**Kick-off: floating deburring tool holder for back edges**

Our tool wholesaler wants this holder for contract shops that machine cast housings. They still clean the far-side edges by hand, because castings vary too much for a rigid cutter. A machining centre or robot will spin the holder. Its burr reaches behind the part and is drawn against the back edge.

What it must do:
- Let the burr be pulled 10 mm outward along the spindle axis, and return by itself.
- Pull on the burr, horizontal and without side load: 4 to 11 N over the whole travel, at the standard setting.
- Offer a softer and a harder setting, from 6 N or less to 8 N or more at mid-travel. Users change it with hand tools, leaving cutter and guide alone.
- Run at up to 15,000 rpm.
- Carry 50 N sideways on a burr 30 mm ahead of the holder, and still return when pointing down. Survive 2 N m, and 200 N if a program overruns the travel.
- Run true within 0.05 mm, 10 mm ahead of the holder.

What it must fit:
- Machine side: plain 20 h6 shank, gripped over 40 mm.
- Cutter side: the ER11 collets and M13 x 0.75 mini nuts that customers stock, for burrs of 30 g with 6 mm shanks.
- No more than 120 mm beyond the chuck when pulled out, 36 mm across, and 420 g without the burr.

It works dry or with mist, among chips and dust. Tool stores sort by colour, and back-edge tools are green.

We expect 1,500 a year at a factory cost of 240 euros. We are a precision turning and grinding shop. There is no money for moulds or forging dies, and our fitters work with hand tools, without a press.

---

**A few newtons of pull under a heavy side load**

The burr may be pushed sideways with 50 N, while only 4 to 11 N pulls it along the axis. Friction therefore decides the layout.

Fully out, the burr is 93 mm ahead of the front guide's middle, and the two guides are 30 mm apart. The front one carries 50 x (93 + 30) / 30 = 205 N and the rear one 155 N. Plain bushes with a friction of 0.1 would drag with 36 N, and the burr would never come back.

So the spindle rolls in two bought ball cages, 10 x 14 x 10 mm behind and 12 x 17 x 15 mm in front. They are preloaded by about 2 microns, which removes side play. They travel half as far as the spindle. At each return they stand between shoulders with 0.5 mm of play, which set a cage back if it has crept.

**Driving the spindle without holding it**

A sliding key at 11.5 mm from the axis would carry 2,000 / 11.5 = 174 N and drag with 17 N. That is too much again.

Two guide rods beside the spindle would take the torque. But 6 mm rods need ball bushes 12 mm across, and two of those with a 12 mm spindle between them already fill 36 mm, before any wall. A ball spline would guide and drive at once, but its ground grooves in both members work against the 240 euro aim.

I use a 3 mm cross pin with a 683 ball bearing as a roller on each end. The rollers run in two opposed tracks in the body. Each takes 2,000 / (2 x 11.5) = 87 N, against a static rating of about 120 N. Tracks and cross hole are jig-ground on centre so that both rollers bear.

**Two stops that spare the rollers**

At rest the spindle's 10 mm shoulder lies on a wall inside the shank, so the snap back doesn't go through the pin. Pulled out, a spacer on each side of the pin meets the end of its slot. The rollers still have 0.3 mm to the ends of their tracks. If the slots' ends aren't quite level, one spacer takes all 200 N of an overrun. The pin then bends with 200 N x 3.9 mm / 2.62 mm³ = 298 MPa, which hardened shaft steel carries easily.

**A spring inside the shank**

A spring ahead of the shank would add at least its fitted 20 mm to a projection of 106.5 mm, and so pass 120 mm. The space between the cages belongs to the drive. The spring therefore sits in the hollow shank, around the spindle's 7 mm tail. It pushes between the fixed wall and a ring screwed to the tail's end.

With 0.65 mm stainless wire, 8 mm mean diameter and six active coils, the rate is 70,000 x 0.65⁴ / (8 x 8³ x 6) = 0.51 N/mm. From a free length of 29 mm it is fitted at 20 mm and works down to 10 mm, which gives 4.6 to 9.7 N. A heavy spring of 0.7 mm wire and a light one of 0.55 mm fit the same seats. The light one has 70,000 x 0.55⁴ / (8 x 8³ x 6) = 0.26 N/mm and a free length of 35 mm, so it starts at 3.9 N. With 0.6 mm wire and 29 mm it would start at 3.3 N, too little to return pointing down. The three springs give 5.2, 7.1 and 9.6 N at mid-travel.

**A race close to the chuck**

A hollow shank closes when the chuck grips it. I start the rear race at 43 mm from the shank's end, with its first ring of balls at 45.5 mm, beyond the 40 mm grip. With the shank pushed right home I still expect about a micron of squeeze there. That has to be tested.

The body and the spindle are of 16MnCr5. Journals, races and collet seat are carburised and ground, and the threads stay soft. Reliefs where journals and races end at a shoulder let the grinding wheel run out.

**The nose**

The collet seat is 11 mm at the mouth with 8 degrees a side. Behind it a 7.5 mm bore, reaching 35 mm from the nose, takes the burr's shank. Tightening the nut with 12 N m through the rollers would load each with 12,000 / 23 = 520 N. Two flats for a 14 mm spanner hold the spindle instead.

**Chips out, air in**

An aluminium sleeve covers the tracks and screws on with M28 x 1. An O-ring under each end seals it and resists loosening. It weighs 15 g. In steel it would weigh 45 g and use 30 of the 40 g in hand. Aluminium also takes the green as anodising.

An oiled felt ring wipes the spindle at the body's mouth. A stroke displaces 201 mm² x 10 mm = 2 cm³ of air. It passes through a felt filter in the shank's plug, so the holder breathes inside the chuck and not at the cut.

**Cut from bar, sheet and shaft**

At 1,500 a year, with no money for dies, the body, spindle, sleeve, spacers and plug are turned from bar. The pin is cut from ground shaft. The seat ring and felts are laser cut. Springs are coiled. Ball cages, rollers, clips, seat screw, O-rings, collet and nut are bought. There are no cables or hoses.

**Assembly and service by hand**

The rear and then the front cage drop into the body. The wiper and the spindle follow. The pin slips through, and each end gets a spacer, a roller and a clip. The sleeve goes on with its O-rings. From the rear come the spring, seat ring, screw and plug, and last the collet and nut. Nothing is pressed.

To change the force, the user takes the holder out of the chuck and removes the plug and the seat screw with 5 and 2.5 mm hexagon keys. The pin keeps the spindle in. Cleaning the guide takes longer, as the seat ring, sleeve, clips, rollers and pin must all come off.

**Check against the brief**

- **Travel:** met, 10 mm between the stops.
- **Pull:** 4.6 to 9.7 N from the spring. The wiper adds or takes an estimated 0.5 N, which leaves only 0.1 N above the 4 N; to be tested. Springs scatter by more, so their fitted force needs a tolerance that runs upward only. The force doubles over the stroke, which is the price of a spring short enough for the shank.
- **Settings:** met for the harder one, to be tested for the softer, with the three springs above, 5.2 to 9.6 N at mid-travel, changed with two keys. With the wiper's 0.5 N added, the light one pulls 5.7 N there, too near the 6 N to rest on an estimated drag.
- **Speed:** to be tested. The pieces are round or have their features in opposed pairs, except for the bought nut's eccentric lip and the spring's coil ends. I estimate the first resonance of the light spring, the lowest of the three, at 330 Hz, sideways, against 250 Hz at top speed.
- **Side load:** to be tested. I estimate 3,900 MPa at the worst ball, with 4,200 MPa allowed for static load. But the force goes round the balls once a turn, so their fatigue must be worked out before release.
- **Return pointing down:** to be tested with the standard spring and with the light one. The sliding mass of 140 g leaves 3.2 N of the standard spring at rest. I estimate 2.2 N of drag at 50 N of side force. A simultaneous 2 N m would add 0.9 N and leave almost nothing. The light spring has 3.9 - 1.4 = 2.5 N there, only 0.3 N more than the drag. The full 2 N m on top would keep it from returning, so it suits lighter cuts.
- **Torque:** to be tested, at 87 N a roller. If every position tolerance adds up, one roller may reach its full 120 N, with no reserve. That calls for closer positions or a stronger roller.
- **Overrun:** met, with 298 MPa in the pin if one spacer takes it all, and 364 MPa if the full 2 N m acts as well; hardened shaft steel yields above 1,000 MPa. The holder is rigid at its stop, so programs must leave spare travel.
- **Runout:** to be tested on each holder, against 0.05 mm. The general tolerance allows 0.2 mm between collet seat and journals, and again between races and shank, so both need run-out limits of their own.
- **Interfaces:** met, with a 20 h6 shank 44 mm long, an ER11 seat, M13 x 0.75 and a 6 mm collet.
- **Size:** met, 106.5 mm beyond a 40 mm grip when pulled out, and 32 mm across, against 120 and 36 mm.
- **Mass:** met by estimate, 380 g from the drawn volumes against 420 g.
- **Dry or mist, chips and dust:** to be tested. The felts are not meant for flood coolant.
- **Colour:** met, by the green sleeve.
- **Volume, tooling and fitting:** met, without moulds, forging dies or a press.
- **Cost:** not costed; the 240 euros stay open until jig grinding and bought parts are priced. Bought cages and rollers instead of a ball spline, and pieces turned from bar, serve it.

design.py (build123d, millimetres) builds the pieces and their assembly, and ends with product, the parts list, where each made piece names the folder of its shop programs. Its other words: bodies: what moves as one, the first standing still; joins: how the copies of a body hold; joints: a tree, each at 0 in the pose drawn; stops: copies that meet at the end of a range; couples: gears, screws, belts and cables; springs: their two ends; order: each copy with the way it comes from, and how far; show: about six seconds of the product at work; stands: false if it is held, hung or bolted down; mounted: what a wall, door or bench holds; comes_out: pulls right out; spins: how it spins; planet: wheels on a carrier; part_of: the larger machine; yearly: how many are made in a year; spec: the ratings, loads, sizes and flows of such a product; tools: tool points with their payload; tolerances: datums, sizes and fits that matter, by piece.

FILE: design.py
"""Floating deburring holder for back edges: 20 mm shank, ER11 mini chuck, 10 mm of pull-out float.

The spindle rolls in two ball cages, and is driven by two ball-bearing rollers on a cross pin, which run in tracks under the sleeve.
A spring in the shank draws it in, and is changed through the shank's end.
Every piece is built about its own Z axis, most of them from the rear face. A name that ends in _at is measured from the shank's end.
"""
from math import radians, tan

from build123d import *


stroke = 10
edge_break = 0.3
lead_in = 0.5
root_r = 0.5  # in the corners of reliefs
drill_point = 140
centre_d, centre_angle = 4.6, 60  # centre hole for grinding

# Ball guide: two bought cages, preloaded by 2 microns by choosing their balls, in thin oil; they travel half the stroke
front_journal_d, front_ball_d, front_cage_at = 12, 2.5, 71
rear_journal_d, rear_ball_d, rear_cage_at = 10, 2, 43.5  # its balls run under the collar, where the chuck doesn't squeeze the race
front_cage_l, front_cage_rings, rear_cage_l, rear_cage_rings = 15, 5, 10, 4
ring_balls, cage_margin, cage_gap = 10, 2, 0.3
cage_play = 0.5  # to the shoulders at each end, which set a cage back in its place at every return
race_relief_depth, race_relief_l = 0.2, 1.5  # grinding reliefs at those shoulders
front_bore, rear_bore = front_journal_d + 2 * front_ball_d, rear_journal_d + 2 * rear_ball_d
front_bore_at, rear_bore_at = front_cage_at - cage_play, rear_cage_at - cage_play

# Drive
design_torque = 2000  # N mm, an estimate: each roller then takes 87 N, and the two drag with 0.9 N
pin_d, pin_at, pin_play, pin_end = 3, 60, 0.01, 0.7  # a slip fit, centred by the spacers and kept by the clips
roller_d, roller_w, roller_from_axis = 7, 3, 10  # ball bearing 683, static rating about 120 N
roller_inner_d, roller_shield_bore, roller_rim_bore, roller_shield_depth = 4.3, 4.4, 5.7, 0.3
spacer_d, spacer_bore, pin_flats = 4.2, 3.05, 11  # a spacer bears on the inner ring only
clip_groove_d, clip_d, clip_t, clip_mouth = 1.9, 4.5, 0.5, 1.6  # DIN 6799
clip_groove_w, clip_play = 0.55, 0.05
track_play, slot_play, end_room = 0.05, 0.4, 0.3
flank_place, cross_hole_zone = 0.004, 0.007  # tracks and cross hole are jig-ground on centre, so that both rollers bear
torque_arm = roller_from_axis + roller_w / 2
spacer_l = roller_from_axis - pin_flats / 2
clip_from_axis = roller_from_axis + roller_w + clip_play
pin_l = 2 * (clip_from_axis + clip_groove_w + pin_end)
track_at, track_l, track_w = pin_at + stroke / 2, stroke + roller_d + 2 * end_room, roller_d + track_play
track_floor = roller_from_axis - end_room
slot_at, slot_l, slot_w = track_at - end_room / 2, stroke + spacer_d + end_room, spacer_d + slot_play  # its front end is the outer stop

# Spring and seat ring. Surge and whirl begin at 330 Hz with the light spring and 520 Hz with the medium one; 15,000 rpm is 250 Hz
spring_mean_d, spring_coils, spring_fitted = 8, 6, 20  # hard-drawn stainless spring wire, preset
springs = {"light": (0.55, 35), "medium": (0.65, 29), "heavy": (0.7, 29)}  # wire, free length; the two spare ones are left out of the assembly
spring_wire, spring_free = springs["medium"]  # 0.51 N/mm: 4.6 N at rest, 9.7 N pulled out; nose down, spindle and burr take 1.4 N off
rod_d = 7  # the spindle's tail guides the spring over its whole length
wall_at, wall_t, wall_hole = 31.5, 2.5, 7.5  # the spring's fixed seat; its front face is the stop at rest
ring_d, ring_bore, ring_t = 10, 4.1, 1.5  # the same either way round
screw_d, screw_l, screw_pitch, screw_thread_l, screw_hole_l = 4, 8, 0.7, 8, 11  # ISO 7380 M4 x 8
screw_head_d, screw_head_l, screw_head_rim, screw_top_d, screw_key, screw_key_l = 7.6, 2.2, 0.4, 3.1, 2.5, 1.3
spring_at = wall_at - spring_fitted
ring_at = spring_at - ring_t
stop_at = wall_at + wall_t

# Plug: the holder breathes through its socket, inside the host's chuck and away from the cut
plug_thread, plug_pitch, plug_l = 12, 1, 6.5  # M12 x 1
plug_head_d, plug_head_l, plug_sunk = 14, 1.5, 0.2
plug_key, key_play, socket_l, chip_room = 5, 0.1, 3.2, 0.5  # for a 5 mm hexagon key
vent_d = 4  # too small for the key, which so can't reach the filter
plug_neck_d, plug_neck_l = 10.6, 1.5
filter_d, filter_t, filter_lip_d, filter_lip_l = 9, 1, 7, 0.8  # dry felt, tucked behind a lip
filter_at = plug_sunk + plug_l - filter_lip_l - filter_t

# Body
shank_d, shank_l = 20, 44  # plain cylindrical shank 20 h6, for a milling chuck that grips 40
neck_d, neck_l = 19, 2  # grinding relief at the shank's root
collar_d, collar_l = 32, 10
tube_d, body_l = 21, 99
mouth_d, pilot_play, pilot_l = 29.6, 0.05, 22  # the barrel that centres the sleeve by its mouth
o_ring_d, o_ring_cord, gland_l, gland_depth = 28, 1, 1.4, 0.8
spigot_thread, spigot_pitch, spigot_thread_l = 28, 1, 7  # M28 x 1
spigot_neck_d, spigot_neck_l = 26.4, 2
undercut_d, undercut_l = 20.4, 1.5  # grinding relief at the tube's root
plug_seat_d, plug_thread_l = 14.4, 7
wiper_d, wiper_bore, wiper_t, wiper_land = 19, 15.6, 1, 1  # soft oiled felt, squeezed 12%, narrow so that it drags little
chamber_d = plug_thread - plug_pitch
plug_seat_l = plug_sunk + plug_head_l
pilot_d = mouth_d - pilot_play
sleeve_at = shank_l + collar_l
spigot_at = sleeve_at + pilot_l
spigot_thread_at = spigot_at + spigot_neck_l
tube_at = spigot_thread_at + spigot_thread_l
wiper_at = body_l - wiper_land - wiper_t

# Sleeve
sleeve_d, sleeve_l, sleeve_chamfer = collar_d, 36.5, 2
grooves, groove_first, groove_pitch, groove_r, groove_depth = 3, 24.5, 3.2, 0.5, 0.4
mouth_l = pilot_l + 1  # runs over barrel and O-ring
sleeve_relief_d, sleeve_relief_l = 28.5, 2
lip_bore, lip_land = 21.2, 1.1  # an O-ring in the lip seals on the tube
seal_lead_l, seal_lead_angle = 0.4, 30
sleeve_thread_end = tube_at - sleeve_at
lip_gland = sleeve_l - lip_land - gland_l

# Spindle
head_d, head_end = 16, 108  # it runs 0.5 clear of the body's mouth, where only the wiper touches it
land_d, land_l = 15.8, 7.5
across_flats, flats_angle = 14, 57  # for a 14 mm spanner
nose_neck_d, nose_neck_l, nose_at = 11.6, 2.2, 130
nose_thread, nose_pitch = 13, 0.75  # M13 x 0.75, for the ER11 mini nut
seat_d, seat_angle = 11, 8  # ER11 collet seat to ISO 15488
tool_room_d, tool_room_l = 7.5, 35  # takes the burr's shank
rod_root_r = 0.2
spindle_at = spring_at
spindle_l = nose_at - spindle_at
rear_journal = stop_at - spindle_at
front_journal = rear_cage_at + rear_cage_l + cage_play - spindle_at
head = front_cage_at + front_cage_l + cage_play - spindle_at
land = head_end - spindle_at
shoulder = land + land_l
cross_hole = pin_at - spindle_at
pin_flats_end = cross_hole + pin_d
nose_ramp = (nose_thread - nose_neck_d) / 2
seat_l = (seat_d - tool_room_d) / 2 / tan(radians(seat_angle))

# Collet ER11 to ISO 15488, for a 6 mm shank
collet_d, collet_l, collet_bore = 11.5, 18, 6
collet_groove_d, collet_groove_l = 9.5, 2
collet_head_d, collet_head_l, collet_head_land, collet_head_angle = 11, 2.5, 0.5, 30
slits, slit_w, slit_bridge = 4, 0.4, 3  # from each end
collet_closes = 0.5  # on its diameter
collet_taper_l = collet_l - collet_head_l - collet_groove_l
collet_at = nose_at + (collet_d - seat_d) / 2 / tan(radians(seat_angle)) - collet_taper_l

# ER11 mini nut
nut_d, nut_l, nut_at, nut_chamfer = 16, 12, 124.5, 0.5
key_slots, key_slot_w, key_slot_l, key_slot_depth, nut_angle = 6, 3, 5, 1.8, 15
nut_thread_l = 7.5
nut_lip_d, nut_lip_l, nut_lip_offset = 10.2, 1.5, 0.2  # the eccentric lip that draws the collet
overall_l = nut_at + nut_l
axis_height = sleeve_d / 2


def rims(part, *circles):
    """The circular edges about Z at the given (z, diameter)."""
    return [e for e in part.edges().filter_by(GeomType.CIRCLE)
            if any((e.arc_center - Vector(0, 0, z)).length < 1e-3 and abs(2 * e.radius - d) < 1e-3 for z, d in circles)]


def stepped(start, *steps):
    """Half section of a stepped round from z = start; each step is (diameter, z of its end)."""
    corners = [(0, start)]
    for d, end in steps:
        corners += [(d / 2, corners[-1][1]), (d / 2, end)]
    with BuildSketch(Plane.XZ) as section:
        Polygon(*corners, (0, corners[-1][1]), align=None)
    return section.sketch


def band(inner_d, outer_d, start, length):
    """Half section of a ring or of a groove."""
    with BuildSketch(Plane.XZ) as section:
        with Locations((inner_d / 2, start)):
            Rectangle((outer_d - inner_d) / 2, length, align=Align.MIN)
    return section.sketch


def relief(root_d, start, length):
    """Half section of an outside groove with round corners."""
    with BuildSketch(Plane.XZ) as section:
        with Locations((root_d / 2, start)):
            RectangleRounded(length, length, root_r, align=Align.MIN)
    return section.sketch


def cone(d, z, angle, way, end_d=0):
    """Half section of a taper or a drill's point: diameter d at z, narrowing to end_d toward way (1 or -1)."""
    end = z + way * (d - end_d) / 2 / tan(radians(angle / 2))
    corners = [(0, z), (d / 2, z), (end_d / 2, end)] + ([(0, end)] if end_d else [])
    with BuildSketch(Plane.XZ) as section:
        Polygon(*corners[::way], align=None)
    return section.sketch


def make_body():
    with BuildPart() as body:
        revolve(stepped(0, (shank_d, shank_l), (collar_d, sleeve_at), (mouth_d - 2 * gland_depth, sleeve_at + gland_l), (pilot_d, spigot_at),
                        (spigot_neck_d, spigot_thread_at), (spigot_thread, tube_at), (tube_d, body_l)), Axis.Z)
        revolve(relief(neck_d, shank_l - neck_l, neck_l), Axis.Z, mode=Mode.SUBTRACT)
        revolve(relief(undercut_d, tube_at, undercut_l), Axis.Z, mode=Mode.SUBTRACT)
        # Plug seat, spring chamber, wall and the two races
        revolve(stepped(0, (plug_seat_d, plug_seat_l), (plug_thread, plug_seat_l + plug_thread_l), (chamber_d, wall_at), (wall_hole, stop_at),
                        (chamber_d, rear_bore_at), (rear_bore, front_bore_at), (front_bore, body_l)), Axis.Z, mode=Mode.SUBTRACT)
        for bore, start in ((rear_bore, rear_bore_at), (front_bore, front_bore_at)):
            revolve(band(0, bore + 2 * race_relief_depth, start, race_relief_l), Axis.Z, mode=Mode.SUBTRACT)
        revolve(band(0, wiper_d, wiper_at, wiper_t), Axis.Z, mode=Mode.SUBTRACT)
        chamfer(rims(body, (0, shank_d), (tube_at, spigot_thread), (spigot_at, pilot_d)), lead_in)
        chamfer(rims(body, (shank_l, collar_d), (sleeve_at, collar_d), (body_l, tube_d),
                     (0, plug_seat_d), (front_bore_at, rear_bore), (body_l, front_bore)), edge_break)
        # Two opposed slots for the spacers, each widened outside to a track for its roller
        with BuildSketch(Plane.YZ):
            with Locations((0, slot_at)):
                SlotOverall(slot_l, slot_w, rotation=90)
        extrude(amount=collar_d, both=True, mode=Mode.SUBTRACT)
        for side in (1, -1):
            with BuildSketch(Plane.YZ.offset(side * track_floor)):
                with Locations((0, track_at)):
                    SlotOverall(track_l, track_w, rotation=90)
            extrude(amount=side * collar_d, mode=Mode.SUBTRACT)
    return body.part


def make_sleeve():
    relief_end = sleeve_thread_end + sleeve_relief_l
    with BuildPart() as sleeve:
        revolve(band(lip_bore, sleeve_d, 0, sleeve_l), Axis.Z)
        revolve(stepped(0, (mouth_d, mouth_l), (spigot_thread, sleeve_thread_end), (sleeve_relief_d, relief_end)), Axis.Z, mode=Mode.SUBTRACT)
        revolve(band(0, tube_d + 2 * gland_depth, lip_gland, gland_l), Axis.Z, mode=Mode.SUBTRACT)
        revolve(cone(mouth_d + 2 * seal_lead_l * tan(radians(seal_lead_angle)), 0, 2 * seal_lead_angle, 1, mouth_d), Axis.Z, mode=Mode.SUBTRACT)
        chamfer(rims(sleeve, (sleeve_l, sleeve_d)), sleeve_chamfer)
        chamfer(rims(sleeve, (0, sleeve_d), (relief_end, lip_bore)), edge_break)
        # Grip grooves
        with BuildSketch(Plane.XZ):
            with Locations(*[(sleeve_d / 2 - groove_depth + groove_r, groove_first + k * groove_pitch) for k in range(grooves)]):
                Circle(groove_r)
        revolve(axis=Axis.Z, mode=Mode.SUBTRACT)
    return sleeve.part


def make_spindle():
    room_end = spindle_l - tool_room_l
    with BuildPart() as spindle:
        revolve(stepped(0, (rod_d, rear_journal), (rear_journal_d, front_journal), (front_journal_d, head), (head_d, land),
                        (land_d, shoulder), (nose_neck_d, shoulder + nose_neck_l)), Axis.Z)
        with BuildSketch(Plane.XZ):
            Polygon((0, shoulder + nose_neck_l), (nose_neck_d / 2, shoulder + nose_neck_l),
                    (nose_thread / 2, shoulder + nose_neck_l + nose_ramp), (nose_thread / 2, spindle_l), (0, spindle_l), align=None)
        revolve(axis=Axis.Z)
        for journal_d, end in ((rear_journal_d, front_journal), (front_journal_d, head)):
            revolve(relief(journal_d - 2 * race_relief_depth, end - race_relief_l, race_relief_l), Axis.Z, mode=Mode.SUBTRACT)
        chamfer(rims(spindle, (head, head_d), (spindle_l, nose_thread)), lead_in)
        chamfer(rims(spindle, (0, rod_d), (rear_journal, rear_journal_d), (front_journal, front_journal_d), (shoulder, land_d)), edge_break)
        fillet(rims(spindle, (shoulder, nose_neck_d)), root_r)
        fillet(rims(spindle, (rear_journal, rod_d)), rod_root_r)
        # Tapped hole for the seat screw, whose mouth is the centre for grinding
        revolve(stepped(0, (screw_d, screw_thread_l), (screw_d - screw_pitch, screw_hole_l)), Axis.Z, mode=Mode.SUBTRACT)
        revolve(cone(screw_d - screw_pitch, screw_hole_l, drill_point, 1), Axis.Z, mode=Mode.SUBTRACT)
        revolve(cone(centre_d, 0, centre_angle, 1), Axis.Z, mode=Mode.SUBTRACT)
        # Collet seat, and the room behind it
        revolve(stepped(room_end, (tool_room_d, spindle_l)), Axis.Z, mode=Mode.SUBTRACT)
        revolve(cone(tool_room_d, room_end, drill_point, -1), Axis.Z, mode=Mode.SUBTRACT)
        revolve(cone(seat_d, spindle_l, 2 * seat_angle, -1, tool_room_d), Axis.Z, mode=Mode.SUBTRACT)
        # Spanner flats, and flats for the spacers
        with BuildSketch(Plane.XZ):
            with Locations((across_flats / 2, land)):
                Rectangle(land_d, land_l, align=Align.MIN)
            with Locations((pin_flats / 2, front_journal)):
                Rectangle(land_d, pin_flats_end - front_journal, align=Align.MIN)
            mirror(about=Plane.YZ)
        extrude(amount=land_d, both=True, mode=Mode.SUBTRACT)
        # Cross hole for the drive pin
        with Locations(*[Plane((side * pin_flats / 2, 0, cross_hole), z_dir=(side, 0, 0)) for side in (1, -1)]):
            CounterSinkHole(pin_d / 2, pin_d / 2 + edge_break, depth=pin_flats, counter_sink_angle=90)
    return spindle.part


def make_seat_ring():
    with BuildPart() as ring:
        revolve(band(ring_bore, ring_d, 0, ring_t), Axis.Z)
    return ring.part


def make_plug():
    lip = plug_l - filter_lip_l
    with BuildPart() as plug:
        revolve(stepped(0, (plug_head_d, plug_head_l), (plug_neck_d, plug_head_l + plug_neck_l), (plug_thread, plug_l)), Axis.Z)
        chamfer(rims(plug, (plug_l, plug_thread)), lead_in)
        with BuildSketch():
            RegularPolygon((plug_key + key_play) / 2, 6, major_radius=False)
        extrude(amount=socket_l, mode=Mode.SUBTRACT)
        revolve(stepped(socket_l, (plug_key, socket_l + chip_room), (vent_d, lip - filter_t), (filter_d, lip), (filter_lip_d, plug_l)),
                Axis.Z, mode=Mode.SUBTRACT)
        chamfer(rims(plug, (0, plug_head_d)), edge_break)
    return plug.part


def make_spring():
    with BuildPart() as spring:
        revolve(band(spring_mean_d - spring_wire, spring_mean_d + spring_wire, 0, spring_fitted), Axis.Z)
    return spring.part


def make_wiper():
    with BuildPart() as wiper:
        with BuildSketch():
            Circle(wiper_d / 2)
            Circle(wiper_bore / 2, mode=Mode.SUBTRACT)
        extrude(amount=wiper_t)
    return wiper.part


def make_filter():
    with BuildPart() as felt:
        with BuildSketch():
            Circle(filter_d / 2)
        extrude(amount=filter_t)
    return felt.part


def make_drive_pin():
    with BuildPart() as pin:
        revolve(stepped(0, (pin_d - pin_play, pin_l)), Axis.Z)
        chamfer(pin.edges().filter_by(GeomType.CIRCLE), edge_break)
        for start in (pin_end, pin_l - pin_end - clip_groove_w):
            revolve(band(clip_groove_d, pin_d, start, clip_groove_w), Axis.Z, mode=Mode.SUBTRACT)
    return pin.part


def make_spacer():
    with BuildPart() as spacer:
        revolve(band(spacer_bore, spacer_d, 0, spacer_l), Axis.Z)
    return spacer.part


def make_roller_inner_ring():
    with BuildPart() as inner:
        revolve(band(pin_d, roller_inner_d, 0, roller_w), Axis.Z)
    return inner.part


def make_roller_outer_ring():
    with BuildPart() as outer:
        revolve(band(roller_shield_bore, roller_d, 0, roller_w), Axis.Z)
        for start in (0, roller_w - roller_shield_depth):
            revolve(band(0, roller_rim_bore, start, roller_shield_depth), Axis.Z, mode=Mode.SUBTRACT)
    return outer.part


def make_clip():
    with BuildPart() as clip:
        with BuildSketch():
            Circle(clip_d / 2)
            Circle(clip_groove_d / 2, mode=Mode.SUBTRACT)
            Rectangle(clip_d, clip_mouth, align=(Align.MIN, Align.CENTER), mode=Mode.SUBTRACT)
        extrude(amount=clip_t)
    return clip.part


def ball_cage(journal_d, ball_d, cage_l, cage_rings):
    """A retainer with its balls, in staggered rings."""
    with BuildPart() as cage:
        revolve(band(journal_d + 2 * cage_gap, journal_d + 2 * (ball_d - cage_gap), 0, cage_l), Axis.Z)
        for k in range(cage_rings):
            with Locations((0, 0, cage_margin + k * (cage_l - 2 * cage_margin) / (cage_rings - 1))):
                with PolarLocations((journal_d + ball_d) / 2, ring_balls, start_angle=(k + 0.5) * 180 / ring_balls):
                    Sphere(ball_d / 2, rotation=(0, 0, 90))
    return cage.part


def make_front_ball_cage():
    return ball_cage(front_journal_d, front_ball_d, front_cage_l, front_cage_rings)


def make_rear_ball_cage():
    return ball_cage(rear_journal_d, rear_ball_d, rear_cage_l, rear_cage_rings)


def make_seat_screw():
    with BuildPart() as screw:
        with BuildSketch(Plane.XZ):
            with BuildLine():
                Polyline((screw_top_d / 2, screw_head_l), (0, screw_head_l), (0, -screw_l), (screw_d / 2, -screw_l), (screw_d / 2, 0),
                         (screw_head_d / 2, 0), (screw_head_d / 2, screw_head_rim))
                RadiusArc((screw_head_d / 2, screw_head_rim), (screw_top_d / 2, screw_head_l), -screw_d)
            make_face()
        revolve(axis=Axis.Z)
        chamfer(rims(screw, (-screw_l, screw_d)), lead_in)
        with BuildSketch(Plane.XY.offset(screw_head_l)):
            RegularPolygon(screw_key / 2, 6, major_radius=False)
        extrude(amount=-screw_key_l, mode=Mode.SUBTRACT)
    return screw.part


def make_o_ring():
    with BuildPart() as o_ring:
        Torus((o_ring_d + o_ring_cord) / 2, o_ring_cord / 2)
    return o_ring.part


def make_lip_o_ring():
    with BuildPart() as o_ring:
        Torus((tube_d + o_ring_cord) / 2, o_ring_cord / 2)
    return o_ring.part


def collet_head_r(z):
    """Radius of the collet's front cone, z from the collet's rear face."""
    return collet_head_d / 2 - (z - (collet_l - collet_head_l + collet_head_land)) * tan(radians(collet_head_angle))


def make_collet():
    crown = collet_l - collet_head_l
    with BuildPart() as collet:
        with BuildSketch(Plane.XZ):
            Polygon((collet_bore / 2, 0), (collet_d / 2 - collet_taper_l * tan(radians(seat_angle)), 0), (collet_d / 2, collet_taper_l),
                    (collet_groove_d / 2, collet_taper_l), (collet_groove_d / 2, crown), (collet_head_d / 2, crown),
                    (collet_head_d / 2, crown + collet_head_land), (collet_head_r(collet_l), collet_l), (collet_bore / 2, collet_l), align=None)
        revolve(axis=Axis.Z)
        chamfer(rims(collet, (collet_l, collet_bore)), edge_break)
        # Slits from alternate ends
        for start, first in ((slit_bridge, 0), (0, 180 / slits)):
            with BuildSketch(Plane.XY.offset(start)):
                with PolarLocations(collet_d / 2, slits, start_angle=first):
                    Rectangle(collet_d - collet_bore / 2, slit_w)
            extrude(amount=collet_l - slit_bridge, mode=Mode.SUBTRACT)
    return collet.part


def make_nut():
    cone_start = nut_thread_l + nut_lip_l
    run_out_r = (key_slot_l ** 2 + key_slot_depth ** 2) / (2 * key_slot_depth)
    with BuildPart() as nut:
        revolve(stepped(0, (nut_d, nut_l)), Axis.Z)
        revolve(stepped(0, (nose_thread, nut_thread_l)), Axis.Z, mode=Mode.SUBTRACT)
        with BuildSketch(Plane.XZ):
            Polygon((0, cone_start), *[(collet_head_r(z + nut_at - collet_at), z) for z in (cone_start, nut_l)], (0, nut_l), align=None)
        revolve(axis=Axis.Z, mode=Mode.SUBTRACT)
        with BuildSketch(Plane.XY.offset(nut_thread_l)):
            with Locations((nut_lip_offset, 0)):
                Circle(nut_lip_d / 2)
        extrude(amount=nut_lip_l, mode=Mode.SUBTRACT)
        chamfer(rims(nut, (nut_l, nut_d)), nut_chamfer)
        chamfer(rims(nut, (0, nut_d), (0, nose_thread)), edge_break)
        # Slots for the key, which run out toward the rear
        with PolarLocations(nut_d / 2 - key_slot_depth + run_out_r, key_slots):
            with Locations((0, 0, nut_l)):
                Cylinder(run_out_r, key_slot_w, rotation=(90, 0, 0), mode=Mode.SUBTRACT)
    return nut.part


def on_axis(x, angle=flats_angle):
    """Lays a piece's Z along the holder's axis at x, with its X the given angle below -y."""
    return Location((x, 0, axis_height)) * Rot(angle - 90, 0, 0) * Rot(0, 90, 0)


def axis_point(x):
    return [x, 0, axis_height]


def on_pin(side, from_axis):
    """Lays a piece's Z outward along the drive pin, on side 0 or 1, with its X toward the shank."""
    return on_axis(pin_at) * Rot(0, 0, 180 * side) * Location((from_axis, 0, 0), (0, 90, 0))


sides = (0, 1)

if __name__ == "__main__":
    assembly = Compound(children=[
        on_axis(0) * make_body(),  # Body-1
        on_axis(sleeve_at) * make_sleeve(),  # Sleeve-1
        on_axis(spindle_at) * make_spindle(),  # Spindle-1
        on_axis(front_cage_at) * make_front_ball_cage(),  # Front ball cage-1
        on_axis(rear_cage_at) * make_rear_ball_cage(),  # Rear ball cage-1
        on_pin(0, -pin_l / 2) * make_drive_pin(),  # Drive pin-1
        *[on_pin(side, pin_flats / 2) * make_spacer() for side in sides],  # Spacer
        *[on_pin(side, roller_from_axis) * make_roller_inner_ring() for side in sides],  # Roller inner ring
        *[on_pin(side, roller_from_axis) * make_roller_outer_ring() for side in sides],  # Roller outer ring
        *[on_pin(side, clip_from_axis) * make_clip() for side in sides],  # Clip
        on_axis(spring_at) * make_spring(),  # Spring-1
        on_axis(ring_at) * make_seat_ring(),  # Seat ring-1
        on_axis(ring_at) * Rot(180, 0, 0) * make_seat_screw(),  # Seat screw-1
        on_axis(plug_sunk) * make_plug(),  # Plug-1
        on_axis(filter_at) * make_filter(),  # Filter-1
        on_axis(wiper_at) * make_wiper(),  # Wiper-1
        on_axis(sleeve_at + gland_l / 2) * make_o_ring(),  # O-ring-1
        on_axis(sleeve_at + lip_gland + gland_l / 2) * make_lip_o_ring(),  # Lip O-ring-1
        on_axis(collet_at) * make_collet(),  # Collet-1
        on_axis(nut_at, -nut_angle) * make_nut(),  # Collet nut-1
    ])


def thread(male, d, pitch, start, end):
    return {"male": male, "d": d, "pitch": pitch, "from": [0, 0, start], "to": [0, 0, end]}


forward, backward = [1, 0, 0], [-1, 0, 0]
outward = [Plane(on_pin(side, 0)).z_dir for side in sides]
cages = {"front cage": ("Front ball cage-1", front_cage_at), "rear cage": ("Rear ball cage-1", rear_cage_at)}
turns_to_close = collet_closes / 2 / tan(radians(seat_angle)) / nose_pitch
turns_to_come_off = (nose_at - nut_at) / nose_pitch

product = {
    "name": "Floating deburring holder for back edges",
    "yearly": 1500,  # an estimate
    "part_of": "machining centre or robot spindle",
    "stands": False,
    "mounted": ["Body-1"],
    "pieces": {
        "Body": {"folder": "body", "material": "case-hardening steel 16MnCr5", "finish": "ground steel",
                 "threads": [thread(True, spigot_thread, spigot_pitch, spigot_thread_at, tube_at),
                             thread(False, plug_thread, plug_pitch, plug_seat_l, plug_seat_l + plug_thread_l)]},
        "Spindle": {"folder": "spindle", "material": "case-hardening steel 16MnCr5", "finish": "ground steel",
                    "threads": [thread(True, nose_thread, nose_pitch, shoulder + nose_neck_l + nose_ramp, spindle_l),
                                thread(False, screw_d, screw_pitch, 0, screw_thread_l)]},
        "Sleeve": {"folder": "sleeve", "material": "aluminium 6061-T6", "finish": "#58b947 anodised aluminium",
                   "threads": [thread(False, spigot_thread, spigot_pitch, mouth_l, sleeve_thread_end)]},
        "Drive pin": {"folder": "drive_pin", "material": "hardened shaft steel", "finish": "ground steel"},
        "Spacer": {"folder": "spacer", "material": "alloy steel 42CrMo4", "finish": "blackened steel"},
        "Seat ring": {"folder": "seat_ring", "material": "stainless steel 304", "finish": "stainless steel"},
        "Spring": {"folder": "spring", "material": "stainless steel 304", "finish": "stainless steel"},
        "Plug": {"folder": "plug", "material": "free-cutting steel 11SMnPb30", "finish": "blackened steel",
                 "threads": [thread(True, plug_thread, plug_pitch, plug_head_l + plug_neck_l, plug_l)]},
        "Wiper": {"folder": "wiper", "material": "felt", "finish": "grey felt"},
        "Filter": {"folder": "filter", "material": "felt", "finish": "grey felt"},
        "Front ball cage": {"bought": f"stroke ball cage {front_journal_d} x {front_bore:g} x {front_cage_l}, {front_ball_d} mm balls in acetal",
                            "material": "bearing steel", "finish": "steel", "grams": 4.5},
        "Rear ball cage": {"bought": f"stroke ball cage {rear_journal_d} x {rear_bore:g} x {rear_cage_l}, {rear_ball_d} mm balls in acetal",
                           "material": "bearing steel", "finish": "steel", "grams": 1.8},
        "Roller inner ring": {"bought": "BEARING 683"},
        "Roller outer ring": {"bought": "BEARING 683"},
        "Clip": {"bought": f"DIN6799 {clip_groove_d}"},
        "Seat screw": {"bought": f"ISO7380 M{screw_d}x{screw_l}"},
        "O-ring": {"bought": f"ORING {o_ring_d}x{o_ring_cord}", "material": "rubber NBR", "finish": "black rubber"},
        "Lip O-ring": {"bought": f"ORING {tube_d}x{o_ring_cord}", "material": "rubber NBR", "finish": "black rubber"},
        "Collet": {"bought": f"ER11 spring collet {collet_bore} mm, ISO 15488", "material": "spring steel", "finish": "ground steel", "grams": 6},
        "Collet nut": {"bought": "ER11 mini collet nut M13 x 0.75", "material": "hardened steel", "finish": "blackened steel", "grams": 7,
                       "threads": [thread(False, nose_thread, nose_pitch, 0, nut_thread_l)]},
    },
    "bodies": {
        "holder": ["Body-1", "Sleeve-1", "O-ring-1", "Lip O-ring-1", "Wiper-1", "Plug-1", "Filter-1"],
        # The spring is seated at both ends, and is listed with the ring at its moving end
        "spindle": ["Spindle-1", "Drive pin-1", "Seat ring-1", "Seat screw-1", "Spring-1",
                    *[f"{piece}-{side + 1}" for side in sides for piece in ("Spacer", "Roller inner ring", "Clip")]],
        **{name: [copy] for name, (copy, _) in cages.items()},
        **{f"roller {side + 1}": [f"Roller outer ring-{side + 1}"] for side in sides},
        # The collet is captive in the nut but doesn't turn with it
        "chuck": ["Collet nut-1", "Collet-1"],
    },
    "joins": [["Collet-1", "Collet nut-1", "snap"], *[[f"Clip-{side + 1}", "Drive pin-1", "snap"] for side in sides]],
    "spins": {"axis": forward, "at": axis_point(0)},
    "joints": [
        {"name": "float", "type": "slide", "on": "holder", "moves": "spindle", "at": axis_point(body_l), "axis": forward, "range": [0, stroke]},
        *[{"name": name, "type": "slide", "on": "holder", "moves": name, "at": axis_point(at), "axis": forward, "range": [0, stroke / 2]}
          for name, (_, at) in cages.items()],
        *[{"name": f"roller {side + 1}", "type": "hinge", "on": "spindle", "moves": f"roller {side + 1}",
           "at": list(on_pin(side, torque_arm).position), "axis": list(outward[side])} for side in sides],
        # Below 0 the nut drives the slit collet into its seat, which closes it from 6 to 5.5; the collet is drawn rigid
        {"name": "nut", "type": "screw", "on": "spindle", "moves": "chuck", "at": axis_point(nut_at), "axis": forward,
         "pitch": nose_pitch, "range": [-360 * turns_to_close, 360 * turns_to_come_off], "comes_out": True},
    ],
    "stops": [{"joint": "float", "at": 0, "between": ["Spindle-1", "Body-1"]}, {"joint": "float", "at": stroke, "between": ["Spacer-1", "Body-1"]}],
    # The balls roll between journal and bore, and carry their cage along at half the spindle's speed
    "couples": [{"follows": name, "drive": "float", "ratio": 0.5, "between": [copy, "Spindle-1"], "friction": True, "planet": True}
                for name, (copy, _) in cages.items()],
    "springs": [{"copy": "Spring-1", "from": ["spindle", axis_point(spring_at)], "to": ["holder", axis_point(wall_at)]}],
    # Tracks and cross hole are set from the common axis of the two races, and of the two journals
    "tolerances": {
        "Body": {"general": "ISO 2768-mK",
                 "datums": [[0, (mouth_d + collar_d) / 4, sleeve_at], [0, front_bore / 2, tube_at], [0, rear_bore / 2, sleeve_at]],
                 "features": [{"at": [x, y, track_at], "place": flank_place}
                              for x in (torque_arm, -torque_arm) for y in (track_w / 2, -track_w / 2)]},
        "Spindle": {"general": "ISO 2768-mK",
                    "datums": [[0, (rod_d + rear_journal_d) / 4, rear_journal], [0, front_journal_d / 2, head - stroke],
                               [0, rear_journal_d / 2, front_journal - stroke]],
                    "features": [{"at": [0, pin_d / 2, cross_hole], "size": "H6", "position": cross_hole_zone}]},
    },
    "tools": [{"on": "Collet-1", "at": axis_point(overall_l), "payload_kg": 0.03}],
    "order": [
        {"put": ["Body-1"]},
        {"put": ["Rear ball cage-1"], "from": forward, "travel": 70},
        {"put": ["Front ball cage-1"], "from": forward, "travel": 35},
        {"put": ["Wiper-1"], "from": forward, "travel": 10},
        {"put": ["Spindle-1"], "from": forward, "travel": 100},
        {"put": ["Drive pin-1"], "from": list(outward[0]), "travel": 35},
        *[step for side in sides for step in (
            {"put": [f"Spacer-{side + 1}"], "from": list(outward[side]), "travel": 15},
            {"put": [f"Roller inner ring-{side + 1}", f"Roller outer ring-{side + 1}"], "from": list(outward[side]), "travel": 12},
            {"put": [f"Clip-{side + 1}"], "path": [[clip_d, 0, 0], list(outward[side] * 10)]})],
        {"put": ["O-ring-1"], "from": forward, "travel": 90},
        {"group": "sleeve", "steps": [{"put": ["Sleeve-1"]}, {"put": ["Lip O-ring-1"], "from": forward, "travel": 10}]},
        {"put": ["@sleeve"], "from": forward, "travel": 100},
        {"put": ["Spring-1"], "from": backward, "travel": 40},
        {"put": ["Seat ring-1"], "from": backward, "travel": 20},
        {"put": ["Seat screw-1"], "from": backward, "travel": 25},
        {"group": "plug", "steps": [{"put": ["Plug-1"]}, {"put": ["Filter-1"], "from": forward, "travel": 10}]},
        {"put": ["@plug"], "from": backward, "travel": 15},
        {"group": "chuck", "steps": [{"put": ["Collet nut-1"]}, {"put": ["Collet-1"], "from": backward, "travel": 20}]},
        {"put": ["@chuck"], "from": forward, "travel": 40},
    ],
    "show": [
        {"move": {"spin": 360}, "seconds": 1, "steady": True},
        {"move": {"spin": 720, "float": stroke / 2}, "seconds": 1, "steady": True},
        {"move": {"spin": 1080, "float": stroke}, "seconds": 1, "steady": True},
        {"move": {"spin": 1440, "float": stroke / 4}, "seconds": 1, "steady": True},
        {"move": {"spin": 1800, "float": 3 * stroke / 4}, "seconds": 1, "steady": True},
        {"move": {"spin": 2160, "float": 0}, "seconds": 1, "steady": True},
    ],
    "spec": {
        "size": [overall_l, sleeve_d, sleeve_d],
        "grams": 380,
        # The burr's side force, the pull if the float runs out of stroke, and a roller's share of the design torque
        "loads": [{"on": "Spindle-1", "newtons": 50, "way": [0, 0, -1], "at": axis_point(nose_at)}, {"joint": "float", "newtons": 200},
                  {"on": "Drive pin-1", "newtons": round(design_torque / (2 * torque_arm)), "way": list(Plane(on_pin(0, 0)).y_dir),
                   "at": list(on_pin(0, torque_arm).position)}],
    },
}
